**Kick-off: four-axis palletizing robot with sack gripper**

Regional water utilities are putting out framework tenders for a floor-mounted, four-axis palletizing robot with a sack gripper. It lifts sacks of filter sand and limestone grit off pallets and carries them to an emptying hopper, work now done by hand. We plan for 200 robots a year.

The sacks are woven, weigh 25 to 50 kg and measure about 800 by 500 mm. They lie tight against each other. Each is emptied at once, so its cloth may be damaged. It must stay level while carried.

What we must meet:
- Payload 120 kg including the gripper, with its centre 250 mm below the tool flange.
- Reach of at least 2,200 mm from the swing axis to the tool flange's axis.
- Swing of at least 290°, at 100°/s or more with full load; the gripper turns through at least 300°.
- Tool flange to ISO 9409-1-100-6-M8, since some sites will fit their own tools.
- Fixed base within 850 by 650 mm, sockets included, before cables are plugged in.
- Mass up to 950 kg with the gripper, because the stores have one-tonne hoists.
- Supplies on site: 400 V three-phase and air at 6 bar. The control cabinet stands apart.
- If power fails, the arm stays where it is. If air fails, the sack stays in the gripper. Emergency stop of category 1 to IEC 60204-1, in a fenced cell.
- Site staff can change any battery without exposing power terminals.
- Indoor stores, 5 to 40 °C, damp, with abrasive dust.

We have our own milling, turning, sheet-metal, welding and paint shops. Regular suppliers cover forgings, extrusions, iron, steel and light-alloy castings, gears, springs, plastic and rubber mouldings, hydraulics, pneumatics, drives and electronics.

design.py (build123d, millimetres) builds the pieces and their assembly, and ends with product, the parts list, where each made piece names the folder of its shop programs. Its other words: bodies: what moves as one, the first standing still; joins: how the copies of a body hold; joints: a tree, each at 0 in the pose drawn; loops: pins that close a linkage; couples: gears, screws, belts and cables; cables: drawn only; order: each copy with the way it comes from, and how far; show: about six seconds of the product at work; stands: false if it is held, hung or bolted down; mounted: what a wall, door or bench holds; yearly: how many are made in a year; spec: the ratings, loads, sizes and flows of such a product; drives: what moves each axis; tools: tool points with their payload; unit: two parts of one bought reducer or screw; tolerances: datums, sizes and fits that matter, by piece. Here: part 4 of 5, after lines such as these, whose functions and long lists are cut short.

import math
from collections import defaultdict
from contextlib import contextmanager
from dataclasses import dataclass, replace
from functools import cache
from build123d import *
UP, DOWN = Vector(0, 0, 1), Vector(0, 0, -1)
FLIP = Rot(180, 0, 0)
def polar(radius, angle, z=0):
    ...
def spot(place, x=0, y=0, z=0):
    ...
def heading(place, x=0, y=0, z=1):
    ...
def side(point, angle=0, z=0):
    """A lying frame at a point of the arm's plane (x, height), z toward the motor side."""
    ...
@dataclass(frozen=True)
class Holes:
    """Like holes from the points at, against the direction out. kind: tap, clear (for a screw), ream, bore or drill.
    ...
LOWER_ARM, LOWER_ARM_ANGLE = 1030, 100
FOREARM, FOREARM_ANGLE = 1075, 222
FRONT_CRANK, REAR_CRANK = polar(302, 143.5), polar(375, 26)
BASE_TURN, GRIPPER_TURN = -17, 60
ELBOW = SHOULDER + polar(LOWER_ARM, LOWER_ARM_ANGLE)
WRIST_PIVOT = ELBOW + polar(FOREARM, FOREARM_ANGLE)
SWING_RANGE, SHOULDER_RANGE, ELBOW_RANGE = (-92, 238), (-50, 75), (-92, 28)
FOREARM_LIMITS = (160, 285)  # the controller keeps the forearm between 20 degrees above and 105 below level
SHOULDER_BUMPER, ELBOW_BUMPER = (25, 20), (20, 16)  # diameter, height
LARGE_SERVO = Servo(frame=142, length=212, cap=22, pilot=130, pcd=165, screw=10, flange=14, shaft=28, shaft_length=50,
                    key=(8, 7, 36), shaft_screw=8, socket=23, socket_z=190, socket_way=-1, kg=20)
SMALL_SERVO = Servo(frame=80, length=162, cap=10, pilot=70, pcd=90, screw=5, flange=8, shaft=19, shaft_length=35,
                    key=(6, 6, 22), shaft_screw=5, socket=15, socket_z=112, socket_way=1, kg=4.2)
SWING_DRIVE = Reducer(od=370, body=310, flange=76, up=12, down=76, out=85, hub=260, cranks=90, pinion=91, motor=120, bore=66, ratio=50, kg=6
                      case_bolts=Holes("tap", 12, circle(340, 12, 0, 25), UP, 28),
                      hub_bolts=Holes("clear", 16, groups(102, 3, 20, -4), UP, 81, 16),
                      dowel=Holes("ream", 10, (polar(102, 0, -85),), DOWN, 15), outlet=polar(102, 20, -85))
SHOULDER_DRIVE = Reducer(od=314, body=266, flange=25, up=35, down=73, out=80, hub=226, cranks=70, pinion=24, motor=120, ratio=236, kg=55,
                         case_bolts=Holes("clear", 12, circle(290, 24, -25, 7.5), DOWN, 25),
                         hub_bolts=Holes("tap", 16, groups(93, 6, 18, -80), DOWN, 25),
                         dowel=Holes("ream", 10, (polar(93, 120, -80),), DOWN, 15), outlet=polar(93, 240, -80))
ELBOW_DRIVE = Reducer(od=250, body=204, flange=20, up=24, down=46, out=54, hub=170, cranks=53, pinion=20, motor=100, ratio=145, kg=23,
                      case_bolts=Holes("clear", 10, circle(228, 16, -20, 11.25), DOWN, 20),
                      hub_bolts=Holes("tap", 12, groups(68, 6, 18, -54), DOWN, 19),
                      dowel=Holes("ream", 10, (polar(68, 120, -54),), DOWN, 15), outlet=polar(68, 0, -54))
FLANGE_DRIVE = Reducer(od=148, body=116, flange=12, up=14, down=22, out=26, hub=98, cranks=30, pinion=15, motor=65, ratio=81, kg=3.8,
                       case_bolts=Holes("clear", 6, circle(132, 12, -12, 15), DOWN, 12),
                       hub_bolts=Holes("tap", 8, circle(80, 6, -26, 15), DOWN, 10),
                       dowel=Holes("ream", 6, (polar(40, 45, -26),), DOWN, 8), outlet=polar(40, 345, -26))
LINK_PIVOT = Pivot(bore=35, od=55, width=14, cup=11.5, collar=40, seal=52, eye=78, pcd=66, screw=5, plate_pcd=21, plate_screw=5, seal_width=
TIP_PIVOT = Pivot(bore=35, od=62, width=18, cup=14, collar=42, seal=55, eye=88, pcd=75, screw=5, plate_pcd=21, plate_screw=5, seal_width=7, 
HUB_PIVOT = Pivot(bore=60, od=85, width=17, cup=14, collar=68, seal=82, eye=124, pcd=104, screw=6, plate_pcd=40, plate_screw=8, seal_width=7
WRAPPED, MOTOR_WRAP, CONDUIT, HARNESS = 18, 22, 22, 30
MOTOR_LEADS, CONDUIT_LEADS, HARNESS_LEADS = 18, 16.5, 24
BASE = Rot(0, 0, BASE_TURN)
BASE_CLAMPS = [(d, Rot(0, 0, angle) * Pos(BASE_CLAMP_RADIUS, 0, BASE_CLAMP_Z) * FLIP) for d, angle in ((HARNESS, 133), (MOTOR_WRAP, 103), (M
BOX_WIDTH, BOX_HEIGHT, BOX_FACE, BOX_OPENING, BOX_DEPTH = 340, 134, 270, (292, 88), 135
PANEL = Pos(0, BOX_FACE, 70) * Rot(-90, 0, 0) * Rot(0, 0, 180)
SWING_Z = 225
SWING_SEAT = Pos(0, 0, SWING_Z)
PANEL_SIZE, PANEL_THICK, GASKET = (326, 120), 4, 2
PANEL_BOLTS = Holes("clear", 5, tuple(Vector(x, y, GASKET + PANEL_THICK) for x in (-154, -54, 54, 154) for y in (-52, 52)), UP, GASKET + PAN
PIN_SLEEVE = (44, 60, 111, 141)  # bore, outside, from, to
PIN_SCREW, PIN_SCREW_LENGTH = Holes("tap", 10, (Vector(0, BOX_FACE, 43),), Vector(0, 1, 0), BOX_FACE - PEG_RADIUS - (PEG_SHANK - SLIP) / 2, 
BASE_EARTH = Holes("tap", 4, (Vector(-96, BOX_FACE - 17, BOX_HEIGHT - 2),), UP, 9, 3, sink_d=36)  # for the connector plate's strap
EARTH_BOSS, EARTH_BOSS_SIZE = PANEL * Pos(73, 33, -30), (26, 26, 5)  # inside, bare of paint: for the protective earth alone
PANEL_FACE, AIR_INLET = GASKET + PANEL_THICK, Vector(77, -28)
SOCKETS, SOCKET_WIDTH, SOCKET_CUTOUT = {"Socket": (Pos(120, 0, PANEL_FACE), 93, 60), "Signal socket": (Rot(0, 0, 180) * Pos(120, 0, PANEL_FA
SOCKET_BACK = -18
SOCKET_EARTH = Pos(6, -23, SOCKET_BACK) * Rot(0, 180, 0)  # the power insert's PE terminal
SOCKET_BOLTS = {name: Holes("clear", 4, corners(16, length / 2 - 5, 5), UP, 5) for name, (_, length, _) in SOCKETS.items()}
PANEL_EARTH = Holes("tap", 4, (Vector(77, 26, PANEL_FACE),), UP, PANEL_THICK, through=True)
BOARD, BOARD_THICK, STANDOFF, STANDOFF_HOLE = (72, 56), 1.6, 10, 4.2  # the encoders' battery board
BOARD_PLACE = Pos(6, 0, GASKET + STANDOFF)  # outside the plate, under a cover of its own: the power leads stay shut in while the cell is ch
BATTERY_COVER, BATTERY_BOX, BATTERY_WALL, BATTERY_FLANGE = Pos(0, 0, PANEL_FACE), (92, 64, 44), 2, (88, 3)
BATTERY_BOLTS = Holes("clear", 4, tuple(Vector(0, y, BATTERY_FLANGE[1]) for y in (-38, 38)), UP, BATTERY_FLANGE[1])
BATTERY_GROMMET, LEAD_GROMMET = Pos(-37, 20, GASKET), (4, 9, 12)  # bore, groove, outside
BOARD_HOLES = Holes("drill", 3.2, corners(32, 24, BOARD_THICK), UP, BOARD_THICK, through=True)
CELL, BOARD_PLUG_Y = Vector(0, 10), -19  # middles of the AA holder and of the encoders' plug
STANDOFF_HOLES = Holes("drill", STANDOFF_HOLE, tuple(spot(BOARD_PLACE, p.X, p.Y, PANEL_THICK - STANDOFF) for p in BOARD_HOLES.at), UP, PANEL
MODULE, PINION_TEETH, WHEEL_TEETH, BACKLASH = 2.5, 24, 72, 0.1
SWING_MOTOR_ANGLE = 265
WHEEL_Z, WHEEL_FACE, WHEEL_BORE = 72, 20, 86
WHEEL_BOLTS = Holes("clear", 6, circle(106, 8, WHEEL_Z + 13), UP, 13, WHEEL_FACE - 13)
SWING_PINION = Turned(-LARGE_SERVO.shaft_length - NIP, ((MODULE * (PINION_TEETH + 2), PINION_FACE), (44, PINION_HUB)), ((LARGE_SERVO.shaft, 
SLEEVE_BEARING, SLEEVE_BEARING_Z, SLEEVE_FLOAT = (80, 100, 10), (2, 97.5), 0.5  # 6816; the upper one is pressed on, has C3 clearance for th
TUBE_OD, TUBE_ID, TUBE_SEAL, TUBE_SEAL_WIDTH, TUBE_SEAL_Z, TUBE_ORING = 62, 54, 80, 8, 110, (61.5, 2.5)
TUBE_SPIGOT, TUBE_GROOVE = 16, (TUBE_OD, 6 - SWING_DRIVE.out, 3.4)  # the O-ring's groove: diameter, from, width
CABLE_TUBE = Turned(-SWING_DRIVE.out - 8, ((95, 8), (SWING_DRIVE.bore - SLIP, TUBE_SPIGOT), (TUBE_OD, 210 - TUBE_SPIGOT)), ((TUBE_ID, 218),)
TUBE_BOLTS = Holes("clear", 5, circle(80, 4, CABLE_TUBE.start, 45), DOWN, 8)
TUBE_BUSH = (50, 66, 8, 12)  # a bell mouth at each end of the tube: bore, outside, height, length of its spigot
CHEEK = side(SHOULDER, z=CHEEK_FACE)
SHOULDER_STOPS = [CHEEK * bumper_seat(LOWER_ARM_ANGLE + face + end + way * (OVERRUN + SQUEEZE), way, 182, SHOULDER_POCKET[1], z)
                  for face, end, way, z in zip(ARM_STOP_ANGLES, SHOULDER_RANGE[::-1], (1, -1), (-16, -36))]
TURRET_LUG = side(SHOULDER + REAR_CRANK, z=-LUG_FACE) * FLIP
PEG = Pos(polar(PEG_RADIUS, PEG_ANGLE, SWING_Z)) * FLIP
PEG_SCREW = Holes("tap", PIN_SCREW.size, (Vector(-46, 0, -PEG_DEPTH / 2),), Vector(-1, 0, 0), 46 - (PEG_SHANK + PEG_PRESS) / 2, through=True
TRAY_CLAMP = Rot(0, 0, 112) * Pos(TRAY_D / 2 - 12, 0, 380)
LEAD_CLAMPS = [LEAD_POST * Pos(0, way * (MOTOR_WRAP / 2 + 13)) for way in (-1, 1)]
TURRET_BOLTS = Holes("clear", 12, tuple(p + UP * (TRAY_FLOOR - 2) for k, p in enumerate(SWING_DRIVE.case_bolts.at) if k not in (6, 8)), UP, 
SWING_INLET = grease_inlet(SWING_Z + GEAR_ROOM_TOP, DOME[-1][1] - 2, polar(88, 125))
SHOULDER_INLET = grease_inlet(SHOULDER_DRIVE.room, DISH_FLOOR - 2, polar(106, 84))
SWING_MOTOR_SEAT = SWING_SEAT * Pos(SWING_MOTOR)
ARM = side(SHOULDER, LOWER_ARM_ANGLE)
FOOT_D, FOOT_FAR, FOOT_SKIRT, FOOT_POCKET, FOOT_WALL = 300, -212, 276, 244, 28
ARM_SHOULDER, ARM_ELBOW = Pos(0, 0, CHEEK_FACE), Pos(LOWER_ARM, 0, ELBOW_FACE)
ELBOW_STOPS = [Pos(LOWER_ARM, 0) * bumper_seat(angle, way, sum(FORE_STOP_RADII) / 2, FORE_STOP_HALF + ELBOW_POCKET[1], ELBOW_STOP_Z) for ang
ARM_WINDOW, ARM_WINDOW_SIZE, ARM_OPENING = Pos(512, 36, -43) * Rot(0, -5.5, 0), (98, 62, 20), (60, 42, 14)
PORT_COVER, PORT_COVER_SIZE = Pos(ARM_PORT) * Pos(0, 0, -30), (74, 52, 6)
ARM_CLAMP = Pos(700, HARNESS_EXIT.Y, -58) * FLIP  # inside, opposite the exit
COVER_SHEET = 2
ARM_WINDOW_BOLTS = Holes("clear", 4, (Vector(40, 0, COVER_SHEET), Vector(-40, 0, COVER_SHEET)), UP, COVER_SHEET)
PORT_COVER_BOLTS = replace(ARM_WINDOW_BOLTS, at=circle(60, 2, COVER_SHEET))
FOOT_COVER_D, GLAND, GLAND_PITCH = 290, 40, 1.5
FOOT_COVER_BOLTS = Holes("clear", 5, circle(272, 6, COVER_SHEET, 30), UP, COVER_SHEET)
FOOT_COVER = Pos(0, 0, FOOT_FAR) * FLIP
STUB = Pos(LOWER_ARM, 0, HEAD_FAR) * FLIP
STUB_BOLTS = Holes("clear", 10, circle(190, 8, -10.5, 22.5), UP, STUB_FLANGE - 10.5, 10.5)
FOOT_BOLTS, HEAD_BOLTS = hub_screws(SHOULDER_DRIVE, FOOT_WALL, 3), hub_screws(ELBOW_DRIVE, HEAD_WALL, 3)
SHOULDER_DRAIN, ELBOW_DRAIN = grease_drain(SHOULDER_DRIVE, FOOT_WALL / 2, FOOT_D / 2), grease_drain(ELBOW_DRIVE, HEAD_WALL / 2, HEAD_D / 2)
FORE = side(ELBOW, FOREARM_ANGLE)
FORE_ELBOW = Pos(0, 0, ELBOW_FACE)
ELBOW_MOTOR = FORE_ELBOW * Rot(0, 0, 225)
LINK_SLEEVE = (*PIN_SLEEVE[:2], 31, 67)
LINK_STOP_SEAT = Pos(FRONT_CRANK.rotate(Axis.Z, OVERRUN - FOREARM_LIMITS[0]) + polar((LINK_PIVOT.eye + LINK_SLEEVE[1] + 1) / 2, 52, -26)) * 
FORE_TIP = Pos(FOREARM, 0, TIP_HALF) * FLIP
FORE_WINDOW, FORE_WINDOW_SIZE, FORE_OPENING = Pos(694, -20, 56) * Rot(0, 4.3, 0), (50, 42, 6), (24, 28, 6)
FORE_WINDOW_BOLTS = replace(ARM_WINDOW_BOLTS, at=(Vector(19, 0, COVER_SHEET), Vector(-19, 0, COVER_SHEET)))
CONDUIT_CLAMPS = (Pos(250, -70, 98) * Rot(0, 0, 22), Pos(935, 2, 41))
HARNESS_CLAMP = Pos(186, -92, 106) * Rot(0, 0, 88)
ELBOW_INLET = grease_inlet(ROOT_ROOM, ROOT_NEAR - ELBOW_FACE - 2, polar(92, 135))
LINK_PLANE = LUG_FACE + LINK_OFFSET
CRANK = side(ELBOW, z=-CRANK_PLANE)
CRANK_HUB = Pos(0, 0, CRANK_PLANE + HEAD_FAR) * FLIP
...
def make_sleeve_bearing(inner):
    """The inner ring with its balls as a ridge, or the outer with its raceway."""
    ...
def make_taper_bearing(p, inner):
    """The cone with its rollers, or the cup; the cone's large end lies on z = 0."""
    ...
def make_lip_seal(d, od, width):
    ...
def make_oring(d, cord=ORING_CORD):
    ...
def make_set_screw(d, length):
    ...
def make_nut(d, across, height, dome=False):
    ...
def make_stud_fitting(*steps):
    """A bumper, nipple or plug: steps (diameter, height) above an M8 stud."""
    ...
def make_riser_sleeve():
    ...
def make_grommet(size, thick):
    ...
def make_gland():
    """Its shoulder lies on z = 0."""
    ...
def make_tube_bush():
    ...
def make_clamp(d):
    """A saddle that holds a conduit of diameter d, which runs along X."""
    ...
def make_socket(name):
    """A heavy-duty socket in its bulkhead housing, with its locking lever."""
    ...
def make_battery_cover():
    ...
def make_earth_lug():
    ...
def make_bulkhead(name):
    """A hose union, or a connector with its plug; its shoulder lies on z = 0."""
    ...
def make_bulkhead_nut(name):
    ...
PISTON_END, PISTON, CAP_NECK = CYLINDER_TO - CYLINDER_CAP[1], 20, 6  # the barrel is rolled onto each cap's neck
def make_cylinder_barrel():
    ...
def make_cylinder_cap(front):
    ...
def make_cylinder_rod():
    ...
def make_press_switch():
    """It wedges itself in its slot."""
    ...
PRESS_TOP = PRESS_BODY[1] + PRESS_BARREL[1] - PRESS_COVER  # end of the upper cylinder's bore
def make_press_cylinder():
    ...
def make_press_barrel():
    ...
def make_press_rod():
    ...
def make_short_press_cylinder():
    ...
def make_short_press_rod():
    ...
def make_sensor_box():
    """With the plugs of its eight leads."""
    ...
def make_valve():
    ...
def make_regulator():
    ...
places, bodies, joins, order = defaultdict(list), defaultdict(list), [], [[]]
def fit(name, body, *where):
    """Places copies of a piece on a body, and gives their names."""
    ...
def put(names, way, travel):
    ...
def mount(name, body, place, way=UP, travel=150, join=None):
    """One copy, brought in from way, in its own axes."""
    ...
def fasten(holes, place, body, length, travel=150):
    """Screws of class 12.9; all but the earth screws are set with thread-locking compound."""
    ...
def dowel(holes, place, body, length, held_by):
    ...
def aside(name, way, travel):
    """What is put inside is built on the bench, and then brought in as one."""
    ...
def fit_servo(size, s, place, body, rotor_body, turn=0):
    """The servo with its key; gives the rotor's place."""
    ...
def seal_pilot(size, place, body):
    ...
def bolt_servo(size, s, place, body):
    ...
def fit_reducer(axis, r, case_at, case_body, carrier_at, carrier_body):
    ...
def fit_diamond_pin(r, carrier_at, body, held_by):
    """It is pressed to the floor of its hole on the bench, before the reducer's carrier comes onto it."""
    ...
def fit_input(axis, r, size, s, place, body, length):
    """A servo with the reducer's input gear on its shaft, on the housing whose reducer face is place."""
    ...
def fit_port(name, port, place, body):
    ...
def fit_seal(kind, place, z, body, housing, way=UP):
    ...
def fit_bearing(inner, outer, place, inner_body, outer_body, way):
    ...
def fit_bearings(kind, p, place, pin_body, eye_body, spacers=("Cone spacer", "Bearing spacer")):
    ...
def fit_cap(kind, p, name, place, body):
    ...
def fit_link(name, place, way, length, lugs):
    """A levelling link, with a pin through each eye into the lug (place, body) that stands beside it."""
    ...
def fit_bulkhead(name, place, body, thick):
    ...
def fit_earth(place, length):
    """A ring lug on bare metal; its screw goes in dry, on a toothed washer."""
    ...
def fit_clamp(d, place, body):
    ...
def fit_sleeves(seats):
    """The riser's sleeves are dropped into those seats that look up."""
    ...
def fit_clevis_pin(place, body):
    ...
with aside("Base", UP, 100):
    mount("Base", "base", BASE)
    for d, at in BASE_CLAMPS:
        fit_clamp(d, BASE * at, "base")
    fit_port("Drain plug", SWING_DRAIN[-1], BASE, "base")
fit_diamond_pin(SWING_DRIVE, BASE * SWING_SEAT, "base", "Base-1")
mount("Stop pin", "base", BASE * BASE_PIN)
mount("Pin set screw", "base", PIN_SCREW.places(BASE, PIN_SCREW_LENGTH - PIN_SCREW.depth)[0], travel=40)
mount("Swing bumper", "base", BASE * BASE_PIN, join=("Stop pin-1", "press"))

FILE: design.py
fit_earth(BASE * EARTH_BOSS, 8)
panel = BASE * PANEL
mount("Gasket", "base", panel)

with aside("Panel", heading(panel), 150):
    mount("Connector plate", "base", panel)
    for at in STANDOFF_HOLES.places(panel, -PANEL_THICK):
        mount("Standoff", "base", at, DOWN, join=("Connector plate-1", "press"))
    mount("Grommet", "base", panel * BATTERY_GROMMET, join=("Connector plate-1", "snap"))
    mount("Battery board", "base", panel * BOARD_PLACE)
    fasten(replace(BOARD_HOLES, size=3), panel * BOARD_PLACE, "base", 8)
    for name, (at, _, _) in SOCKETS.items():
        mount(name, "base", panel * at)
        fasten(SOCKET_BOLTS[name], panel * at, "base", 10)
    air_inlet = panel * Pos(AIR_INLET + UP * PANEL_FACE)
    fit_bulkhead("Air inlet", air_inlet, "base", PANEL_THICK)
    fit_earth(panel * SOCKETS["Socket"][0] * SOCKET_EARTH, 8)
fasten(PANEL_BOLTS, panel, "base", 14)
mount("Battery cover", "base", panel * BATTERY_COVER)
fasten(BATTERY_BOLTS, panel * BATTERY_COVER, "base", 8)
fit_earth(BASE * BASE_EARTH.places()[0] * Rot(0, 0, 90), 8)
fit_earth(panel * PANEL_EARTH.places()[0] * Rot(0, 0, 90), 6)

# swing: the carrier stands on the base, the case turns with the turret
swing_carrier = BASE * SWING_SEAT
with aside("Swing reducer", UP, 250):
    fit_reducer("Swing", SWING_DRIVE, SWING_SEAT, "turret", swing_carrier, "base")
    with aside("Tube", DOWN, 300):
        mount("Cable tube", "base", swing_carrier)
        mount("Tube O-ring", "base", swing_carrier * Pos(0, 0, TUBE_GROOVE[1] + TUBE_GROOVE[2] / 2), travel=230)
    fasten(TUBE_BOLTS, swing_carrier, "base", 16)
    mount("Tube bush", "base", Pos(0, 0, SWING_Z + CABLE_TUBE.start) * FLIP, join=("Cable tube-1", "press"))
fasten(SWING_DRIVE.hub_bolts, swing_carrier, "base", 110, 250)
mount("Swing input gear", "centre gear", SWING_SEAT, travel=200)
mount("Centre gear", "centre gear", SWING_SEAT)
fasten(WHEEL_BOLTS, SWING_SEAT, "centre gear", 25)
fit_bearing("Sleeve bearing inner", "Sleeve bearing outer", SWING_SEAT * Pos(0, 0, SLEEVE_BEARING_Z[1]), "centre gear", "turret", UP)
joins.append(["Sleeve bearing inner-1", "Swing input gear-1", "press"])  # the outer ring slides into the turret as that is lowered
with aside("Turret", UP, 250):
    mount("Turret", "turret", Location())
    mount("Stop peg", "turret", PEG, join=("Turret-1", "press"))
    mount("Pin set screw", "turret", PEG_SCREW.places(lift=PIN_SCREW_LENGTH - PEG_SCREW.depth)[0], travel=40)
    for at in SHOULDER_STOPS:
        mount("Shoulder bumper", "turret", at, travel=30)
fasten(TURRET_BOLTS, Location(), "turret", 60, 450)
fit_seal("Tube", SWING_SEAT, TUBE_SEAL_Z, "turret", "Turret-1")
mount("Tube bush", "base", Pos(0, 0, SWING_Z + CABLE_TUBE.end), join=("Cable tube-1", "press"))
fit_port("Grease nipple", SWING_INLET, Location(), "turret")
fit_clamp(HARNESS, TRAY_CLAMP, "turret")
for at in LEAD_CLAMPS:
    fit_clamp(MOTOR_WRAP, at, "turret")
swing_motor = SWING_MOTOR_SEAT * Pos(0, 0, SWING_DRIVE.motor)
seal_pilot("Large", swing_motor, "turret")
with aside("Swing motor", UP, 450):
    swing_rotor = fit_servo("Large", LARGE_SERVO, swing_motor, "turret", "swing rotor", (SWING_MOTOR_ANGLE - 180 - 180 / PINION_TEETH) % (360 / PINION_TEETH))
    mount("Swing pinion", "swing rotor", swing_rotor, DOWN)
    mount("Shaft washer", "swing rotor", swing_rotor * Pos(0, 0, SWING_PINION.start) * FLIP)
    fasten(Holes("clear", 8, (UP * (SWING_PINION.start - 4),), DOWN, 4), swing_rotor, "swing rotor", 20)
bolt_servo("Large", LARGE_SERVO, swing_motor, "turret")

# shoulder: the case on the cheek, the carrier on the arm's foot
with aside("Shoulder reducer", heading(CHEEK, *DOWN), 350):
    fit_reducer("Shoulder", SHOULDER_DRIVE, CHEEK, "turret", ARM * ARM_SHOULDER, "lower arm")
fasten(SHOULDER_DRIVE.case_bolts, CHEEK, "turret", 45, 350)
with aside("Lower arm", heading(ARM, *DOWN), 400):
    mount("Lower arm", "lower arm", ARM)
    fit_diamond_pin(SHOULDER_DRIVE, ARM * ARM_SHOULDER, "lower arm", "Lower arm-1")
    fit_diamond_pin(ELBOW_DRIVE, ARM * ARM_ELBOW, "lower arm", "Lower arm-1")
fasten(FOOT_BOLTS, ARM * ARM_SHOULDER, "lower arm", 50, 300)
fit_input("Shoulder", SHOULDER_DRIVE, "Large", LARGE_SERVO, CHEEK, "turret", 50)
fit_port("Grease nipple", SHOULDER_INLET, CHEEK, "turret")
fit_port("Drain plug", SHOULDER_DRAIN[-1], ARM * ARM_SHOULDER, "lower arm")
fit_port("Drain plug", ELBOW_DRAIN[-1], ARM * ARM_ELBOW, "lower arm")
for at in ELBOW_STOPS:
    mount("Elbow bumper", "lower arm", ARM * at, travel=30)
fit_clamp(HARNESS, ARM * ARM_CLAMP, "lower arm")
with aside("Foot cover", heading(ARM * FOOT_COVER), 150):
    mount("Foot cover", "lower arm", ARM * FOOT_COVER)
    mount("Gland", "lower arm", ARM * FOOT_COVER * Pos(0, 0, COVER_SHEET))
    mount("Gland nut", "lower arm", ARM * FOOT_COVER * FLIP, travel=25)
fasten(FOOT_COVER_BOLTS, ARM * FOOT_COVER, "lower arm", 10)
mount("Arm window", "lower arm", ARM * ARM_WINDOW)
fasten(ARM_WINDOW_BOLTS, ARM * ARM_WINDOW, "lower arm", 8)
mount("Port cover", "lower arm", ARM * PORT_COVER)
fasten(PORT_COVER_BOLTS, ARM * PORT_COVER, "lower arm", 8)

# elbow: the case on the forearm, the carrier on the arm's head
tip = FORE * FORE_TIP
with aside("Forearm", heading(FORE), 300):
    mount("Forearm", "forearm", FORE)
    mount("Link stop", "forearm", FORE * LINK_STOP_SEAT, join=("Forearm-1", "press"))
    mount("Link bumper", "forearm", FORE * LINK_STOP_SEAT, join=("Link stop-1", "press"))
    with aside("Elbow reducer", heading(FORE, *DOWN), 200):
        fit_reducer("Elbow", ELBOW_DRIVE, FORE * FORE_ELBOW, "forearm", ARM * ARM_ELBOW, "lower arm")
    fasten(ELBOW_DRIVE.case_bolts, FORE * FORE_ELBOW, "forearm", 40)
    fit_seal("Wrist", tip, TIP_PIVOT.gap + 2, "forearm", "Forearm-1", DOWN)
    fit_bearings("Wrist", TIP_PIVOT, tip, "wrist", "forearm", ("Wrist cone spacer", "Wrist spacer"))
    fit_cap("Wrist", TIP_PIVOT, "Wrist cap", tip, "forearm")
fasten(HEAD_BOLTS, ARM * ARM_ELBOW, "lower arm", 40, 200)
elbow_seat = FORE * ELBOW_MOTOR
fit_input("Elbow", ELBOW_DRIVE, "Large", LARGE_SERVO, elbow_seat, "forearm", 40)
fit_port("Grease nipple", ELBOW_INLET, FORE * FORE_ELBOW, "forearm")
mount("Forearm window", "forearm", FORE * FORE_WINDOW)
fasten(FORE_WINDOW_BOLTS, FORE * FORE_WINDOW, "forearm", 8)
fit_clamp(HARNESS, FORE * HARNESS_CLAMP, "forearm")
for at in CONDUIT_CLAMPS:
    fit_clamp(CONDUIT, FORE * at, "forearm")

# bell crank
hub = CRANK * CRANK_HUB
mount("Crank stub", "lower arm", ARM * STUB)
fasten(STUB_BOLTS, ARM * STUB, "lower arm", 25)
with aside("Bell crank", heading(hub), 200):
    mount("Bell crank", "bell crank", CRANK)
    fit_seal("Hub", hub, HUB_PIVOT.gap + 2, "bell crank", "Bell crank-1", DOWN)
fit_bearings("Hub", HUB_PIVOT, hub, "lower arm", "bell crank", ("Hub cone spacer", "Hub spacer"))
mount("Hub plate", "lower arm", ARM * STUB)
fasten(HUB_PIVOT.plate_bolts, ARM * STUB, "lower arm", 20)
fit_cap("Hub", HUB_PIVOT, "Hub cap", hub, "bell crank")
fit_clamp(HARNESS, CRANK * CRANK_CLAMP, "bell crank")

# wrist
wrist_seat, fork, bracket = WRIST * WRIST_SEAT, WRIST * FORK, WRIST * BRACKET
bulkheads = {name: bracket * Pos(x, 0, BULKHEAD_Z) * Rot(-90, 0, 0) for name, x in BULKHEAD_X.items()}
with aside("Wrist", Vector(-1, 0, 0), 300):
    mount("Wrist", "wrist", WRIST)
    with aside("Flange reducer", DOWN, 150):
        fit_reducer("Flange", FLANGE_DRIVE, wrist_seat, "wrist", GRIP * FLANGE_ON_DRIVE, "flange")
    fasten(FLANGE_DRIVE.case_bolts, wrist_seat, "wrist", 25)
    fit_port("Grease nipple", FLANGE_INLET, wrist_seat, "wrist")
    fit_input("Flange", FLANGE_DRIVE, "Small", SMALL_SERVO, wrist_seat * Rot(0, 0, -90), "wrist", 25)
    with aside("Bracket", heading(bracket), 100):
        mount("Wrist bracket", "wrist", bracket)
        for name, at in bulkheads.items():
            fit_bulkhead(name, at, "wrist", BRACKET_THICK)
    fasten(BRACKET_BOLTS, bracket, "wrist", 14)
    fit_clamp(CONDUIT, bracket * BRACKET_CLAMP, "wrist")
    fit_clamp(WRAPPED, WRIST * WRIST_CLAMP, "wrist")
mount("Wrist pin", "wrist", fork, DOWN, 250)
fasten(WRIST_PIN_BOLTS, fork, "wrist", 16)
mount("Wrist sleeve", "wrist", fork)
mount("End plate", "wrist", fork * WRIST_END)
fasten(LINK_PIVOT.plate_bolts, fork * WRIST_END, "wrist", 16)

# levelling links
fit_link("Rear link", REAR, -1, LOWER_ARM, [(TURRET_LUG, "turret"), (CRANK * CRANK_LUGS[1], "bell crank")])
fit_link("Upper link", UPPER, 1, FOREARM, [(WRIST * HORN, "wrist"), (CRANK * CRANK_LUGS[0], "bell crank")])

# tool flange and gripper
with aside("Tool flange", DOWN, 150):
    mount("Tool flange", "flange", GRIP)
    dowel(ZERO_DOWEL, GRIP, "flange", 32, "Tool flange-1")
    dowel(TOOL_DOWEL, GRIP, "flange", 16, "Tool flange-1")
    fit_diamond_pin(FLANGE_DRIVE, GRIP * FLANGE_ON_DRIVE, "flange", "Tool flange-1")
fasten(FLANGE_BOLTS, GRIP, "flange", 20)
fit_port("Drain plug", FLANGE_DRAIN[-1], GRIP, "flange")
with aside("Top plate", DOWN, 150):
    mount("Top plate", "flange", GRIP)
    mount("Hanger", "flange", GRIP * HANGER, (0, -1, 0))
    fasten(HANGER_BOLTS, GRIP * HANGER, "flange", 20)
fasten(TOOL_BOLTS, GRIP, "flange", 25)
with aside("Gripper", DOWN, 400):
    mount("Frame plate", "flange", GRIP)
    fit_sleeves(FRAME_SEATS)
    with aside("Riser", UP, 150):
        mount("Riser", "flange", GRIP)
        mount("Brace", "flange", GRIP * BRACE)
        fasten(BRACE_BOLTS, GRIP * BRACE, "flange", 20)
        for name, at, bolts in (("Valve", VALVE_AT, VALVE_BOLTS), ("Regulator", REGULATOR_AT, REGULATOR_BOLTS)):
            mount(name, "flange", GRIP * BRACE * Pos(at), DOWN)
            fasten(bolts, GRIP * BRACE * Pos(at), "flange", 16)
        fit_clamp(WRAPPED, GRIP * BRACE * BRACE_CLAMP, "flange")
    fasten(BRACE_FOOT_BOLTS, GRIP * BRACE, "flange", 16)
    mount("Stay", "flange", GRIP)
    fasten(STAY_FOOT, GRIP, "flange", 20)
    for parts, rod, at, bolts in ((("Press cylinder", "Press barrel"), "Press rod", GRIP * PRESS_CYLINDER, PRESS_CYLINDER_BOLTS),
                                  (("Short press cylinder",), "Short press rod", GRIP * SHORT_PRESS_CYLINDER, SHORT_PRESS_BOLTS)):
        put([copy for part in parts for copy in fit(part, "flange", at)] + fit(rod, "press", at), heading(at), 250)
        fasten(bolts, at, "flange", 20)
    for at in PRESS_SWITCHES:
        mount("Press switch", "flange", GRIP * SHORT_PRESS_CYLINDER * at, (-1, 0, 0), 20, ("Short press cylinder-1", "clamp"))
    mount("Sensor box", "flange", GRIP * SENSOR_BOX)
    fasten(SENSOR_BOX_BOLTS, GRIP * SENSOR_BOX, "flange", 25)
    for at in FRAME_GROMMETS:
        mount("Frame grommet", "flange", GRIP * Pos(at + UP * RISER_Z) * FLIP, join=("Frame plate-1", "snap"))
    for k, jaw in enumerate(GRIP * at for at in JAWS):
        mount("Cylinder lug", "flange", jaw * LEVER * Pos(CYLINDER_PIN), (0, -1, 0))
        fasten(CYLINDER_LUG_BOLTS, jaw * LEVER * Pos(CYLINDER_PIN), "flange", 20)
        with aside(f"Jaw cylinder {k + 1}", DOWN, 150):
            barrel, *caps = (copy for part in ("barrel", "rear cap", "front cap") for copy in fit(f"Jaw cylinder {part}", f"cylinder {k + 1}", jaw * CYLINDER))
            put([barrel, *caps, *fit("Jaw cylinder rod", f"rod {k + 1}", jaw * CYLINDER)], DOWN, 150)
            joins += [[barrel, cap, "crimp"] for cap in caps]
            for z in REED_Z:
                mount("Reed switch", f"cylinder {k + 1}", jaw * CYLINDER * Pos(0, 0, z), (-1, 0, 0), 80, (barrel, "snap"))
        fit_clevis_pin(jaw * CYLINDER, f"cylinder {k + 1}")
    for k, jaw in enumerate(GRIP * at for at in JAWS):
        body, ends = f"jaw {k + 1}", CORNER_PLACES[2 * k:2 * k + 2]
        with aside(f"Jaw {k + 1}", DOWN, 250):
            mount("Jaw shaft", body, jaw)
            mount("Jaw lever", body, jaw * LEVER, DOWN, 300)
            mount("Set screw", body, LEVER_HOLES[1].places(jaw * LEVER, 0)[0], travel=30)
            put(fit("Tine", body, *(jaw * Pos(p.X, 0) for p in TINE_HOLES.at)), DOWN, 100)
            put(fit("Dome nut", body, *TINE_HOLES.places(jaw)), UP, 40)
            for at in ends:
                with aside(f"Corner {len(places['Corner plate']) + 1}", heading(GRIP * at), 60):
                    plate = mount("Corner plate", "flange", GRIP * at)
                    mount("Bush", "flange", GRIP * at, DOWN, join=(plate, "press"))
            for holes in JAW_ENDS:
                mount("Shoulder screw", body, holes.places(jaw)[0], travel=50)
        for at in ends:
            fasten(CORNER_BOLTS, GRIP * at, "flange", 20)
        fit_clevis_pin(jaw * CYLINDER * Pos(0, 0, CYLINDER_SPAN), f"rod {k + 1}")
    fit_sleeves(RISER_SEATS[1])
put(fit("Riser washer", "flange", *RISER_BOLTS.places(GRIP)), DOWN, 300)
fasten(RISER_BOLTS, GRIP * Pos(0, 0, -RISER_WASHER[2]), "flange", 140, 300)
fasten(STAY_PIN, GRIP, "flange", 35)
order[-1].append({"put": fit("Press plate", "press", GRIP), "path": [DOWN * 20, heading(GRIP, 600, 0, 0)]})  # it slides in above the hooks
fasten(PRESS_BOLTS, GRIP, "press", 16)


# ================================================================== joints
def hinge(name, on, moves, place, **more):
    return {"name": name, "type": "hinge", "on": on, "moves": moves, "at": place.position, "axis": heading(place), **more}


def loop(a, b, place):
    return {"between": [a, b], "at": place.position, "axis": heading(place)}


# The controller limits shoulder and elbow together, to keep the forearm within its limits; the linkage's stop lies just beyond the upper one.
# Each of the two ranges is given for one setting of the other
joints = [
    hinge("swing", "base", "turret", SWING_SEAT, range=SWING_RANGE),
    hinge("shoulder", "turret", "lower arm", ARM, range=SHOULDER_RANGE, after={"elbow": FOREARM_LIMITS[0] - FOREARM_ANGLE - SHOULDER_RANGE[0]}),
    hinge("elbow", "lower arm", "forearm", FORE, range=ELBOW_RANGE, after={"shoulder": FOREARM_LIMITS[0] - FOREARM_ANGLE - ELBOW_RANGE[0]}),
    hinge("crank hub", "lower arm", "bell crank", CRANK),
    hinge("rear link foot", "turret", "rear link", REAR),
    hinge("wrist pivot", "forearm", "wrist", side(WRIST_PIVOT)),
    hinge("upper link head", "bell crank", "upper link", side(ELBOW + FRONT_CRANK, z=-LINK_PLANE)),
    hinge("flange", "wrist", "flange", wrist_seat, range=[-240, 120]),
    hinge("centre gear", "turret", "centre gear", SWING_SEAT * Pos(0, 0, WHEEL_Z)),
    hinge("swing rotor", "turret", "swing rotor", swing_motor),
    hinge("shoulder rotor", "turret", "shoulder rotor", CHEEK * Pos(0, 0, SHOULDER_DRIVE.motor)),
    hinge("elbow rotor", "forearm", "elbow rotor", elbow_seat * Pos(0, 0, ELBOW_DRIVE.motor)),
    hinge("flange rotor", "wrist", "flange rotor", wrist_seat * Pos(0, 0, FLANGE_DRIVE.motor)),
    hinge("press", "flange", "press", GRIP * PRESS_CYLINDER * FLIP, type="slide", range=[0, PRESS_STROKE])]
loops = [loop("rear link", "bell crank", side(ELBOW + REAR_CRANK, z=-LINK_PLANE)), loop("upper link", "wrist", UPPER)]
for k, jaw in enumerate((GRIP * at for at in JAWS), 1):
    joints += [hinge(f"jaw {k}", "flange", f"jaw {k}", jaw * Rot(0, -90, 0)),
               hinge(f"cylinder {k}", "flange", f"cylinder {k}", jaw * CYLINDER * Rot(0, 90, 0)),
               hinge(f"open {k}", f"cylinder {k}", f"rod {k}", jaw * CYLINDER * Pos(0, 0, PISTON_END) * FLIP, type="slide", range=[0, JAW_STROKE])]
    loops.append(loop(f"rod {k}", f"jaw {k}", jaw * CYLINDER * Pos(0, 0, CYLINDER_SPAN) * Rot(0, 90, 0)))


# ================================================================== cables and hoses
def along(body, place, *points):
    return [(body, spot(place, *p), None) for p in points]


def through(body, place, way, *points):
    """Points that a cable passes in one direction."""
    return [(body, spot(place, *p), heading(place, *way).normalized()) for p in points]


def cable(d, finish, *legs):
    way = sum(legs, [])
    at = [p for _, p, _ in way]
    mean = [((p - before).normalized() if p != before else Vector()) + ((after - p).normalized() if p != after else Vector()) for before, p, after in zip(at[:1] + at, at, at[1:] + at[-1:])]
    return {"d": d, "finish": finish, "through": [[body, p, m.normalized() if given is None else given] for (body, p, given), m in zip(way, mean)]}


def into(name, k, body):
    """The end of a lead in the k-th plug."""
    return through(body, places[name][k], DOWN, (0, 0, 2 * (LARGE_SERVO if "Large" in name else SMALL_SERVO).socket))


def from_socket(name, y):
    return through("base", panel * SOCKETS[name][0], DOWN, (0, y, SOCKET_BACK))


def round_the_pier(y, z):
    """From the signal socket across to the saddles."""
    return from_socket("Signal socket", y) + along("base", BASE, (110, 185, z)) + through("base", BASE, (-1, 0, 0), (62, 157, z), (-20, 157, z))


def on_bulkhead(name, z):
    return through("wrist", bulkheads[name], UP, (0, 0, z))


def on_lug(k, way):
    return through("base", places["Earth lug"][k], (way, 0, 0), (13, 0, 2.5))


def in_clamp(body, place, d, way=1, x=0):
    return through(body, place, (way, 0, 0), (x, 0, d / 2 + 3))


def in_base(k, x=0):
    """In the k-th saddle of the base, or so far before it."""
    d, place = BASE_CLAMPS[k]
    return in_clamp("base", BASE * place, d, -1, x)


def up_the_tube(x, y):
    """Through the cable tube of the swing axis and its two bushes."""
    return through("base", SWING_SEAT, UP, (x, y, CABLE_TUBE.start - TUBE_BUSH[2]), (x, y, CABLE_TUBE.end + TUBE_BUSH[2]))


def down_the_grommet(k, x, y):
    return through("flange", GRIP * Pos(FRAME_GROMMETS[k]), DOWN, (x, y, RISER_Z + 3), (x, y, FRAME_Z - 3))


def from_box(k):
    return through("flange", GRIP * SENSOR_BOX, UP, SENSOR_PORTS[k])


def on_cylinder(k, way, point):
    return through(f"cylinder {k + 1}", GRIP * JAWS[k] * CYLINDER, way, point)


WORLD, WRAP, LEAD_BLACK, LEAD_GREEN, HOSE, PIPE = Location(), "#8c8a86 plastic", "black rubber", "#2f8f4e plastic", "#2b7fd0 plastic", "#b8b8b8 plastic"
WRAP_BLACK, EARTH, BACK = "#3a3a3c plastic", "green and yellow plastic", (-1, 0, 0)
CUFF = 10  # a sleeve ends so far from the middle of its last saddle
wrap_start = through("wrist", WRIST, (0, 1, 0.3), (-286, 6, 32))
harness_fork = through("forearm", FORE, (0.3, 1, 0.1), (190, -66, 124))
harness_bend = through("lower arm", ARM, (1, 0.35, -0.1), (950, 104, -266))
elbow_fork = through("forearm", FORE, (-0.9, -0.5, 0.3), (74, -72, 214))
wrist_saddle, TAIL_RADIUS = bracket * BRACKET_CLAMP, 52  # below the saddle the leads lie still, in a taped loop
wrist_tail = [point for a in (0, 60, 120) for point in through("wrist", wrist_saddle * Pos(16, TAIL_RADIUS) * Rot(0, 0, a), (1, 0, 0), (0, -TAIL_RADIUS, CONDUIT / 2 + 3))]
wrist_fork = wrist_tail[-1:]
swing_fork = in_clamp("turret", LEAD_CLAMPS[0], MOTOR_WRAP, x=CUFF)

shoulder_fork = through("turret", WORLD, (-0.75, -0.1, 0.65), (-135, -232, 428))
gripper_fork = in_clamp("flange", GRIP * BRACE * BRACE_CLAMP, WRAPPED, x=10)
harness_start, shoulder_start, swing_start = (in_base(k, CUFF) for k in range(3))
harness_top, swing_top, shoulder_top = (in_clamp("turret", at, d, x=-CUFF) for at, d in ((TRAY_CLAMP, HARNESS), *((at, MOTOR_WRAP) for at in LEAD_CLAMPS)))
COIL, COIL_D, COIL_PITCH = Pos(-152, 354, 40) * Rot(0, 0, BASE_TURN) * Rot(0, -90, 0), 54, 16
REAR_PORT, FRONT_PORT = CYLINDER_FROM + 9, CYLINDER_TO - 9

# The cabinet is left out. It feeds two sockets on the base: the larger carries power, the smaller signals.
#   rail                 source                               load                             cable
#   400 V, 3 x 36 A peak swing drive, through the contactors  swing servo, 12 A rated          4 x 2.5 + 2 x 0.75 mm2, 11 across, in a 22 mm wrap
#   400 V, 3 x 36 A peak shoulder drive, likewise             shoulder servo, 12 A rated       the same, in the other 22 mm wrap
#   400 V, 3 x 36 A peak elbow drive, likewise                elbow servo, 12 A rated          the same, in the 30 mm harness
#   400 V, 3 x 8 A peak  flange drive, likewise               flange servo, 2.5 A rated        4 x 1 + 2 x 0.5 mm2, 7 across, harness, conduit and M17 connector
#   24 V, 4 A            one brake output on each drive       3 brakes of 1 A, one of 0.5 A    the pair in each motor's power lead
#   5 V, 0.6 A           each drive's encoder input           4 absolute encoders              green, three screened pairs, 7 across; the flange's by the M12 connector
#   3.6 V, 0.2 mA        fused cell on the battery board      the encoders' turn counters      4 mm lead to the signal socket, then the third pair
#   24 V, 0.5 A          four outputs                         the valve's four coils           14 x 0.25 mm2, 7 across, by the M16 connector to the sensor box; 5 mm lead on
#   24 V, 0.1 A          seven inputs                         6 reed switches, pressure switch the same to the sensor box; 3 mm leads on
#   air, 6 bar           the shop's line, at the inlet        valve, regulator, 4 cylinders    8 and 6 mm hose
# The cabinet's breaker guards each drive. The stop buttons on cabinet and pendant give a stop of category 1 (IEC 60204-1): the drives brake
# the axes at peak torque, then both contactors open and the brakes drop. The shoulder's holds 8260 N m, 1.7 times its greatest load.
# Each motor's earth core goes to the power socket's PE terminal. A 4 mm2 wire joins that to a screw of its own in the base, and a strap bonds
# the connector plate to the base. The M17 connector's earth contact is bonded to its shell. The green leads are encoder leads, not earths.
# The leads through the swing axis are torsion cable for 360 degrees a metre, laid untwisted at mid swing: 165 degrees each way over 0.5 m between their saddles.
# There they run without their sleeves, greased, and fill 29% of the bushes' bore.
# The gripper has 24 V only. A bundle is drawn as one cable, and the hoses' fittings and tees are left out
cables = [
    # swing and shoulder: each has its two leads in one wrap; the shoulder's goes round the swing motor
    *(cable(d, WRAP_BLACK, in_base(k, CUFF), in_base(k, -CUFF)) for k, (d, _) in enumerate(BASE_CLAMPS)),
    cable(11, LEAD_BLACK, from_socket("Socket", 21), along("base", BASE, (-130, 150, 80), (-160, 84, 62)), swing_start),
    cable(7, LEAD_GREEN, round_the_pier(16, 34), along("base", BASE, (-104, 138, 34), (-150, 80, 42)), swing_start),
    cable(MOTOR_LEADS, LEAD_BLACK, in_base(2, -CUFF), up_the_tube(-13, -8), along("turret", WORLD, (12, -4, 404)), swing_top),
    cable(MOTOR_WRAP, WRAP_BLACK, swing_top, swing_fork),
    cable(11, LEAD_BLACK, swing_fork, along("turret", WORLD, (116, -74, 418)), into("Large plug", 0, "turret")),
    cable(7, LEAD_BLACK, swing_fork, along("turret", WORLD, (122, -98, 408)), into("Large plug", 1, "turret")),
    cable(11, LEAD_BLACK, from_socket("Socket", 8), along("base", BASE, (-100, 180, 68), (-54, 152, 58)), shoulder_start),
    cable(7, LEAD_GREEN, round_the_pier(-16, 52)[:-1], through("base", BASE, BACK, (0, 157, 52)), shoulder_start),
    cable(MOTOR_LEADS, LEAD_BLACK, in_base(1, -CUFF), up_the_tube(14, -6), along("turret", WORLD, (38, 24, 414)), shoulder_top),
    cable(MOTOR_WRAP, WRAP, shoulder_top, in_clamp("turret", LEAD_CLAMPS[1], MOTOR_WRAP, x=CUFF),
          along("turret", WORLD, (166, -30, 402), (166, -88, 374), (116, -150, 358), (40, -208, 362), (-62, -228, 380)), shoulder_fork),
    cable(11, LEAD_BLACK, shoulder_fork, into("Large plug", 2, "turret")),
    cable(7, LEAD_BLACK, shoulder_fork, into("Large plug", 3, "turret")),
    # harness: a loop behind the shoulder, up inside the lower arm, and over the elbow
    cable(14, LEAD_BLACK, from_socket("Socket", -7), along("base", BASE, (-116, 160, 54)), harness_start),
    cable(10, LEAD_GREEN, round_the_pier(0, 43), through("base", BASE, (-0.7, -0.7, 0), (-84, 144, 44)), harness_start),
    cable(8, HOSE, through("base", air_inlet, DOWN, (0, 0, -16)), along("base", BASE, (-100, 150, 42)), harness_start),
    cable(HARNESS_LEADS, LEAD_BLACK, in_base(0, -CUFF), up_the_tube(-1, 12), along("turret", WORLD, (-14, 62, 422)), harness_top),
    cable(HARNESS, WRAP_BLACK, harness_top, in_clamp("turret", TRAY_CLAMP, HARNESS, x=CUFF),
          along("turret", WORLD, (-102, 262, 322), (-126, 284, 248), (-186, 306, 220), (-248, 322, 250), (-272, 328, 320), (-272, 318, 416)),
          through("lower arm", ARM, UP, (0, 0, FOOT_FAR - COVER_SHEET - 26), (0, 0, FOOT_FAR + 12)),
          along("lower arm", ARM, (56, 6, -141), (205, 38, -142), (335, 52, -124), (480, 43, -101), (610, 36, -84)), in_clamp("lower arm", ARM * ARM_CLAMP, HARNESS),
          along("lower arm", ARM, (792, 40, -122), (856, 62, -216)), harness_bend),
    cable(HARNESS, WRAP, harness_bend, along("bell crank", CRANK, (-128, 50, -86)), in_clamp("bell crank", CRANK * CRANK_CLAMP, HARNESS),
          along("bell crank", CRANK, (-50, 218, -4), (6, 204, 84)), along("forearm", FORE, (-88, -146, 34), (30, -178, 90), (136, -184, 112)),
          in_clamp("forearm", FORE * HARNESS_CLAMP, HARNESS), harness_fork),
    cable(MOTOR_WRAP, WRAP, harness_fork, along("forearm", FORE, (180, -18, 164), (125, -26, 194)), elbow_fork),
    cable(11, WRAP, elbow_fork, along("forearm", FORE, (4, -96, 218)), into("Large plug", 4, "forearm")),
    cable(7, WRAP, elbow_fork, along("forearm", FORE, (-20, -104, 204)), into("Large plug", 5, "forearm")),
    # conduit along the forearm, with a loop at the wrist
    cable(CONDUIT, "#d8d2c4 plastic", through("forearm", FORE, (1, -0.3, -0.2), (190, -66, 124)), in_clamp("forearm", FORE * CONDUIT_CLAMPS[0], CONDUIT),
          along("forearm", FORE, (411, -28, 98), (580, -3, 82), (721, 8, 72), (846, 6, 62)), in_clamp("forearm", FORE * CONDUIT_CLAMPS[1], CONDUIT)),
    cable(CONDUIT, WRAP, in_clamp("forearm", FORE * CONDUIT_CLAMPS[1], CONDUIT),
          along("wrist", WRIST, (37, -90, 56), (-40, -140, 48), (-125, -186, 64), (-208, -182, 80), (-258, -136, 58)), in_clamp("wrist", wrist_saddle, CONDUIT), wrist_tail[:1]),
    cable(CONDUIT_LEADS, WRAP, wrist_tail),
    *(cable(d, finish, wrist_fork, on_bulkhead(name, -16)) for name, (d, finish) in zip(bulkheads, ((6, HOSE), (7, LEAD_BLACK), (7, LEAD_GREEN), (7, LEAD_BLACK)))),
    *(cable(7, finish, on_bulkhead(name, 38), on_bulkhead(name, 112), along("wrist", bulkheads[name], (x, 31, 142)), into("Small plug", k, "wrist"))
      for name, finish, x, k in (("Encoder connector", LEAD_GREEN, -8, 1), ("Motor connector", LEAD_BLACK, -5, 0))),
    # gripper: its hose and its lead go round to the wrist's far side, and hang there in a loop that is long enough for half a turn each way
    cable(6, HOSE, on_bulkhead("Air union", 14), along("wrist", WRIST, (-240, -94, 76), (-272, -54, 46)), wrap_start),
    cable(7, LEAD_BLACK, on_bulkhead("Gripper connector", 38), along("wrist", WRIST, (-226, -98, 102), (-272, -56, 56)), wrap_start),
    cable(WRAPPED, WRAP_BLACK, wrap_start, along("wrist", WRIST, (-272, 62, 52), (-232, 102, 58)), in_clamp("wrist", WRIST * WRIST_CLAMP, WRAPPED),
          along("wrist", WRIST, (-176, 112, -62), (-112, 146, -84), (-78, 204, -74), (-124, 250, -66), (-192, 228, -70)),
          along("flange", GRIP, (54, 128, 26)), in_clamp("flange", GRIP * BRACE * BRACE_CLAMP, WRAPPED), gripper_fork),
    cable(6, HOSE, gripper_fork, along("flange", GRIP, (56, 112, -100)), through("flange", GRIP, BACK, (RISER[0] / 2, 137, -104))),
    cable(7, LEAD_BLACK, gripper_fork, through("flange", GRIP * SENSOR_BOX, (0, -1, 0), (-59, SENSOR_BOX_SIZE[1] / 2, SENSOR_BOX_SIZE[2] / 2))),
    # from the sensor box to the valve, the pressure switch and the six reed switches
    cable(5, LEAD_BLACK, from_box(0), along("flange", GRIP, (72, 70, -78), (66, 116, -80)), through("flange", GRIP, BACK, (RISER[0] / 2, 137, -86))),
    cable(3, LEAD_BLACK, from_box(1), along("flange", GRIP, (66, 36, -54), (32, 34, -42), (10, 34, -52)), through("flange", GRIP, (0, 1, 0), (8, 49, -66))),
    *(cable(3, LEAD_BLACK, from_box(port), along("flange", GRIP, (SENSOR_BOX.position.X + SENSOR_PORTS[port].X, 64, -84)), down_the_grommet(1, *at), along("flange", GRIP, *way),
            on_cylinder(k, (0, -1, 0), (-CYLINDER_BORE / 2 - CYLINDER_WALL - REED[0] / 2, REED[0] / 2, z + 8)))
      for port, at, way, k, z in ((2, (-8, 2), ((84, 80, -154), (0, 64, -149), (-106, 60, -148)), 0, REED_Z[0]), (3, (-3, -3), ((90, 72, -154), (0, 46, -149), (-106, -2, -148)), 0, REED_Z[1]),
                                  (4, (3, -3), ((124, 72, -151), (134, 30, -148)), 1, REED_Z[1]), (5, (8, 2), ((130, 78, -151), (139, 30, -148), (137, -36, -150)), 1, REED_Z[0]))),
    *(cable(3, LEAD_BLACK, from_box(port), along("flange", GRIP, (SENSOR_BOX.position.X + SENSOR_PORTS[port].X - 20, 66, -80)), down_the_grommet(1, x, 8), along("flange", GRIP, *way),
            through("flange", GRIP * SHORT_PRESS_CYLINDER * at, (1, 0, 0), (-1, 0, 6)))
      for at, port, x, way in zip(PRESS_SWITCHES, (6, 7), (-3, 3), (((134, 74, -160), (134, 10, -160)), ((138, 76, -166), (134, 28, -214))))),
    # the valve's first station works both jaws; its second drives the press plate down through the regulator, and lifts it directly
    *(cable(6, PIPE, through("flange", GRIP, BACK, (-6, y, z)), down_the_grommet(0, *at), along("flange", GRIP, *way), on_cylinder(k, BACK, (CYLINDER_CAP[0] / 2, 0, port)))
      for k, port, y, z, at, way in ((0, REAR_PORT, 112, -84, (-8, 5), ()), (0, FRONT_PORT, 102, -84, (-8, -5), ((-38, 50, -176), (-42, -6, -186))),
                                     (1, REAR_PORT, 102, -94, (0, -9), ((-20, 46, -176), (30, -70, -182))), (1, FRONT_PORT, 112, -94, (0, 9), ((-14, 84, -180), (30, 40, -187))))),
    cable(6, HOSE, along("flange", GRIP, (13, 79, -73), (13, 97, -73))),
    *(cable(6, PIPE, through("flange", GRIP, BACK, start, (width / 2 - PRESS_X, 0, RISER_Z + port)))
      for start, width, port in (((-2, 60, -66), PRESS_BARREL[0], PRESS_TOP), ((-6, 130, -102), PRESS_BODY[0], PRESS_COVER))),
    *(cable(6, PIPE, through("flange", GRIP, BACK, start), down_the_grommet(0, 8, y), along("flange", GRIP, (10, 84 + y, -162), (120, 56 + y, -162)),
            through("flange", GRIP, (0, -1, 0), (PRESS_X, SHORT_PRESS_BODY[0] / 2, FRAME_Z - port)))
      for start, y, port in (((-2, 72, -76), -4, PRESS_COVER), ((-6, 120, -106), 4, SHORT_PRESS_BODY[1] - PRESS_COVER))),
    # base: the protective earth, the connector plate's strap, the battery's lead, and the shop's coiled air hose
    cable(4, EARTH, on_lug(1, 1), along("base", panel, (96, -20, -34), (96, -8, -80), (100, 20, -84), (104, 32, -48)), on_lug(0, -1)),
    cable(4, EARTH, on_lug(3, 1), along("base", BASE, (-86, BOX_FACE + 16, 132)), on_lug(2, -1)),
    cable(LEAD_GROMMET[0], LEAD_BLACK, through("base", panel * BOARD_PLACE, UP, (0, BOARD_PLUG_Y, BOARD_THICK + 6)), along("base", panel * BOARD_PLACE, (-24, -10, 26)),
          through("base", panel * BATTERY_GROMMET, DOWN, (0, 0, PANEL_THICK + 8), (0, 0, -1)), along("base", panel * BATTERY_GROMMET, (-14, 0, -13), (-32, 0, -15), (-58, -6, -30)),
          through("base", panel * SOCKETS["Signal socket"][0], UP, (-10, -10, SOCKET_BACK))),
    cable(8, "#f0582c plastic", through("base", air_inlet, UP, (0, 0, 14)), along("base", BASE, (-90, 328, 24), (-135, 334, 10), (-195, 304, 16)),
          along("base", COIL, *(polar(COIL_D / 2, 90 * k, COIL_PITCH * k / 4) for k in range(-1, 19)))),
]

if __name__ == "__main__":
    def copies(name, piece):
        return [at * piece for at in places[name]]

    assembly = Compound(children=[
        *copies("Base", make_base()),  # Base
        *copies("Gasket", make_gasket()),  # Gasket
        *copies("Connector plate", make_connector_plate()),  # Connector plate
        *copies("Battery board", make_battery_board()),  # Battery board
        *copies("Stop pin", make_stop_pin()),  # Stop pin
        *copies("Stop peg", make_stop_peg()),  # Stop peg
        *copies("Cable tube", make_cable_tube()),  # Cable tube
        *copies("Centre gear", make_centre_gear()),  # Centre gear
        *copies("Turret", make_turret()),  # Turret
        *copies("Swing pinion", make_swing_pinion()),  # Swing pinion
        *copies("Lower arm", make_lower_arm()),  # Lower arm
        *copies("Foot cover", make_foot_cover()),  # Foot cover
        *copies("Arm window", make_arm_window()),  # Arm window
        *copies("Port cover", make_port_cover()),  # Port cover
        *copies("Forearm", make_forearm()),  # Forearm
        *copies("Bearing spacer", make_bearing_spacer()),  # Bearing spacer
        *copies("Cone spacer", make_cone_spacer()),  # Cone spacer
        *copies("Bearing cap", make_bearing_cap()),  # Bearing cap
        *copies("Link stop", make_link_stop()),  # Link stop
        *copies("Wrist spacer", make_wrist_spacer()),  # Wrist spacer
        *copies("Wrist cone spacer", make_wrist_cone_spacer()),  # Wrist cone spacer
        *copies("Wrist cap", make_wrist_cap()),  # Wrist cap
        *copies("Wrist sleeve", make_wrist_sleeve()),  # Wrist sleeve
        *copies("Forearm window", make_forearm_window()),  # Forearm window
        *copies("Crank stub", make_crank_stub()),  # Crank stub
        *copies("Bell crank", make_bell_crank()),  # Bell crank
        *copies("Hub spacer", make_hub_spacer()),  # Hub spacer
        *copies("Hub cone spacer", make_hub_cone_spacer()),  # Hub cone spacer
        *copies("Hub plate", make_hub_plate()),  # Hub plate
        *copies("Hub cap", make_hub_cap()),  # Hub cap
        *copies("Wrist", make_wrist()),  # Wrist
        *copies("Wrist bracket", make_wrist_bracket()),  # Wrist bracket
        *copies("Wrist pin", make_wrist_pin()),  # Wrist pin
        *copies("End plate", make_end_plate()),  # End plate
        *copies("Rear link", make_rear_link()),  # Rear link
        *copies("Link pin", make_link_pin()),  # Link pin
        *copies("Pin cover", make_pin_cover()),  # Pin cover
        *copies("Upper link", make_upper_link()),  # Upper link
        *copies("Tool flange", make_tool_flange()),  # Tool flange
        *copies("Top plate", make_top_plate()),  # Top plate
        *copies("Hanger", make_hanger()),  # Hanger
        *copies("Frame plate", make_frame_plate()),  # Frame plate
        *copies("Riser", make_riser()),  # Riser
        *copies("Brace", make_brace()),  # Brace
        *copies("Stay", make_stay()),  # Stay
        *copies("Cylinder lug", make_cylinder_lug()),  # Cylinder lug
        *copies("Jaw shaft", make_jaw_shaft()),  # Jaw shaft
        *copies("Jaw lever", make_jaw_lever()),  # Jaw lever
        *copies("Tine", make_tine()),  # Tine
        *copies("Corner plate", make_corner_plate()),  # Corner plate
        *copies("Press plate", make_press_plate()),  # Press plate
        *copies("Standoff", make_ring(3, STANDOFF_HOLE, 0, STANDOFF)),  # Standoff
        *copies("Socket", make_socket("Socket")),  # Socket
        *copies("Signal socket", make_socket("Signal socket")),  # Signal socket
        *copies("Battery cover", make_battery_cover()),  # Battery cover
        *copies("Air inlet", make_bulkhead("Air inlet")),  # Air inlet
        *copies("Air inlet nut", make_bulkhead_nut("Air inlet")),  # Air inlet nut
        *copies("Air union", make_bulkhead("Air union")),  # Air union
        *copies("Air union nut", make_bulkhead_nut("Air union")),  # Air union nut
        *copies("Gripper connector", make_bulkhead("Gripper connector")),  # Gripper connector
        *copies("Gripper connector nut", make_bulkhead_nut("Gripper connector")),  # Gripper connector nut
        *copies("Encoder connector", make_bulkhead("Encoder connector")),  # Encoder connector
        *copies("Encoder connector nut", make_bulkhead_nut("Encoder connector")),  # Encoder connector nut
        *copies("Motor connector", make_bulkhead("Motor connector")),  # Motor connector
        *copies("Motor connector nut", make_bulkhead_nut("Motor connector")),  # Motor connector nut
        *copies("Swing bumper", make_ring(*PIN_SLEEVE)),  # Swing bumper
        *copies("Link bumper", make_ring(*LINK_SLEEVE)),  # Link bumper
        *copies("Pin set screw", make_set_screw(PIN_SCREW.size, PIN_SCREW_LENGTH)),  # Pin set screw
        *copies("Earth lug", make_earth_lug()),  # Earth lug
        *copies("Swing reducer case", make_reducer_case(SWING_DRIVE)),  # Swing reducer case
        *copies("Swing output seal", make_output_seal(SWING_DRIVE)),  # Swing output seal
        *copies("Swing main bearing", make_main_bearing(SWING_DRIVE)),  # Swing main bearing
        *copies("Swing reducer carrier", make_reducer_carrier(SWING_DRIVE)),  # Swing reducer carrier
        *copies("Swing cycloid disc", make_cycloid_disc(SWING_DRIVE)),  # Swing cycloid disc
        *copies("Swing input bearing", make_ring(SLEEVE_BEARING[0] + 0.05, SLEEVE_BEARING[1], 0, SLEEVE_BEARING[2])),  # Swing input bearing
        *copies("Swing crankshaft", make_crankshaft(SWING_DRIVE)),  # Swing crankshaft
        *copies("Swing O-ring", make_oring(SWING_DRIVE.oring)),  # Swing O-ring
        *copies("Tube O-ring", make_oring(*TUBE_ORING)),  # Tube O-ring
        *copies("Tube bush", make_tube_bush()),  # Tube bush
        *copies("Swing input gear", make_input_sleeve()),  # Swing input gear
        *copies("Sleeve bearing inner", make_sleeve_bearing(inner=True)),  # Sleeve bearing inner
        *copies("Sleeve bearing outer", make_sleeve_bearing(inner=False)),  # Sleeve bearing outer
        *copies("Shoulder bumper", make_stud_fitting(SHOULDER_BUMPER)),  # Shoulder bumper
        *copies("Elbow bumper", make_stud_fitting(ELBOW_BUMPER)),  # Elbow bumper
        *copies("Tube seal", make_lip_seal(TUBE_OD, TUBE_SEAL, TUBE_SEAL_WIDTH)),  # Tube seal
        *copies("Grease nipple", make_stud_fitting((11, 4), (5, 2), (6.5, 4))),  # Grease nipple
        *copies("Drain plug", make_stud_fitting((14, 4))),  # Drain plug
        *copies("Harness clamp", make_clamp(HARNESS)),  # Harness clamp
        *copies("Large O-ring", make_oring(LARGE_SERVO.oring)),  # Large O-ring
        *copies("Large servo housing", make_servo_housing(LARGE_SERVO)),  # Large servo housing
        *copies("Large servo stator", make_servo_stator(LARGE_SERVO)),  # Large servo stator
        *copies("Large servo brake", make_servo_brake(LARGE_SERVO)),  # Large servo brake
        *copies("Large servo encoder", make_servo_encoder(LARGE_SERVO)),  # Large servo encoder
        *copies("Large servo bearing", make_servo_bearing(LARGE_SERVO)),  # Large servo bearing
        *copies("Large servo rotor", make_servo_rotor(LARGE_SERVO)),  # Large servo rotor
        *copies("Large key", make_key(LARGE_SERVO)),  # Large key
        *copies("Shaft washer", make_ring(9, 36, 0, 4)),  # Shaft washer
        *copies("Large plug", make_plug(LARGE_SERVO)),  # Large plug
        *copies("Shoulder reducer case", make_reducer_case(SHOULDER_DRIVE)),  # Shoulder reducer case
        *copies("Shoulder output seal", make_output_seal(SHOULDER_DRIVE)),  # Shoulder output seal
        *copies("Shoulder main bearing", make_main_bearing(SHOULDER_DRIVE)),  # Shoulder main bearing
        *copies("Shoulder reducer carrier", make_reducer_carrier(SHOULDER_DRIVE)),  # Shoulder reducer carrier
        *copies("Shoulder cycloid disc", make_cycloid_disc(SHOULDER_DRIVE)),  # Shoulder cycloid disc
        *copies("Shoulder crankshaft", make_crankshaft(SHOULDER_DRIVE)),  # Shoulder crankshaft
        *copies("Shoulder O-ring", make_oring(SHOULDER_DRIVE.oring)),  # Shoulder O-ring
        *copies("Shoulder input gear", make_input_gear(SHOULDER_DRIVE, LARGE_SERVO)),  # Shoulder input gear
        *copies("Grommet", make_grommet(LEAD_GROMMET, PANEL_THICK)),  # Grommet
        *copies("Gland", make_gland()),  # Gland
        *copies("Gland nut", make_nut(GLAND, GLAND + 8, 7)),  # Gland nut
        *copies("Elbow reducer case", make_reducer_case(ELBOW_DRIVE)),  # Elbow reducer case
        *copies("Elbow output seal", make_output_seal(ELBOW_DRIVE)),  # Elbow output seal
        *copies("Elbow main bearing", make_main_bearing(ELBOW_DRIVE)),  # Elbow main bearing
        *copies("Elbow reducer carrier", make_reducer_carrier(ELBOW_DRIVE)),  # Elbow reducer carrier
        *copies("Elbow cycloid disc", make_cycloid_disc(ELBOW_DRIVE)),  # Elbow cycloid disc
        *copies("Elbow crankshaft", make_crankshaft(ELBOW_DRIVE)),  # Elbow crankshaft
        *copies("Elbow O-ring", make_oring(ELBOW_DRIVE.oring)),  # Elbow O-ring
        *copies("Pivot seal", make_lip_seal(LINK_PIVOT.collar, LINK_PIVOT.seal, LINK_PIVOT.seal_width)),  # Pivot seal
        *copies("Pivot bearing cone", make_taper_bearing(LINK_PIVOT, inner=True)),  # Pivot bearing cone
        *copies("Pivot bearing cup", make_taper_bearing(LINK_PIVOT, inner=False)),  # Pivot bearing cup
        *copies("Elbow input gear", make_input_gear(ELBOW_DRIVE, LARGE_SERVO)),  # Elbow input gear
        *copies("Conduit clamp", make_clamp(CONDUIT)),  # Conduit clamp
        *copies("Wrist seal", make_lip_seal(TIP_PIVOT.collar, TIP_PIVOT.seal, TIP_PIVOT.seal_width)),  # Wrist seal
        *copies("Wrist bearing cone", make_taper_bearing(TIP_PIVOT, inner=True)),  # Wrist bearing cone
        *copies("Wrist bearing cup", make_taper_bearing(TIP_PIVOT, inner=False)),  # Wrist bearing cup
        *copies("Hub seal", make_lip_seal(HUB_PIVOT.collar, HUB_PIVOT.seal, HUB_PIVOT.seal_width)),  # Hub seal
        *copies("Hub bearing cone", make_taper_bearing(HUB_PIVOT, inner=True)),  # Hub bearing cone
        *copies("Hub bearing cup", make_taper_bearing(HUB_PIVOT, inner=False)),  # Hub bearing cup
        *copies("Flange reducer case", make_reducer_case(FLANGE_DRIVE)),  # Flange reducer case
        *copies("Flange output seal", make_output_seal(FLANGE_DRIVE)),  # Flange output seal
        *copies("Flange main bearing", make_main_bearing(FLANGE_DRIVE)),  # Flange main bearing
        *copies("Flange reducer carrier", make_reducer_carrier(FLANGE_DRIVE)),  # Flange reducer carrier

        *copies("Flange cycloid disc", make_cycloid_disc(FLANGE_DRIVE)),  # Flange cycloid disc
        *copies("Flange crankshaft", make_crankshaft(FLANGE_DRIVE)),  # Flange crankshaft
        *copies("Flange O-ring", make_oring(FLANGE_DRIVE.oring)),  # Flange O-ring
        *copies("Small O-ring", make_oring(SMALL_SERVO.oring)),  # Small O-ring
        *copies("Small servo housing", make_servo_housing(SMALL_SERVO)),  # Small servo housing
        *copies("Small servo stator", make_servo_stator(SMALL_SERVO)),  # Small servo stator
        *copies("Small servo brake", make_servo_brake(SMALL_SERVO)),  # Small servo brake
        *copies("Small servo encoder", make_servo_encoder(SMALL_SERVO)),  # Small servo encoder
        *copies("Small servo bearing", make_servo_bearing(SMALL_SERVO)),  # Small servo bearing
        *copies("Small servo rotor", make_servo_rotor(SMALL_SERVO)),  # Small servo rotor
        *copies("Small key", make_key(SMALL_SERVO)),  # Small key
        *copies("Flange input gear", make_input_gear(FLANGE_DRIVE, SMALL_SERVO)),  # Flange input gear
        *copies("Small plug", make_plug(SMALL_SERVO)),  # Small plug
        *copies("Hose clamp", make_clamp(WRAPPED)),  # Hose clamp
        *copies("Valve", make_valve()),  # Valve
        *copies("Regulator", make_regulator()),  # Regulator
        *copies("Press cylinder", make_press_cylinder()),  # Press cylinder
        *copies("Press barrel", make_press_barrel()),  # Press barrel
        *copies("Press rod", make_press_rod()),  # Press rod
        *copies("Short press cylinder", make_short_press_cylinder()),  # Short press cylinder
        *copies("Short press rod", make_short_press_rod()),  # Short press rod
        *copies("Press switch", make_press_switch()),  # Press switch
        *copies("Sensor box", make_sensor_box()),  # Sensor box
        *copies("Riser sleeve", make_riser_sleeve()),  # Riser sleeve
        *copies("Riser washer", make_ring(*RISER_WASHER[:2], 0, RISER_WASHER[2])),  # Riser washer
        *copies("Frame grommet", make_grommet(GROMMET, FRAME[2])),  # Frame grommet
        *copies("Jaw cylinder barrel", make_cylinder_barrel()),  # Jaw cylinder barrel
        *copies("Jaw cylinder rear cap", make_cylinder_cap(front=False)),  # Jaw cylinder rear cap
        *copies("Jaw cylinder front cap", make_cylinder_cap(front=True)),  # Jaw cylinder front cap
        *copies("Jaw cylinder rod", make_cylinder_rod()),  # Jaw cylinder rod
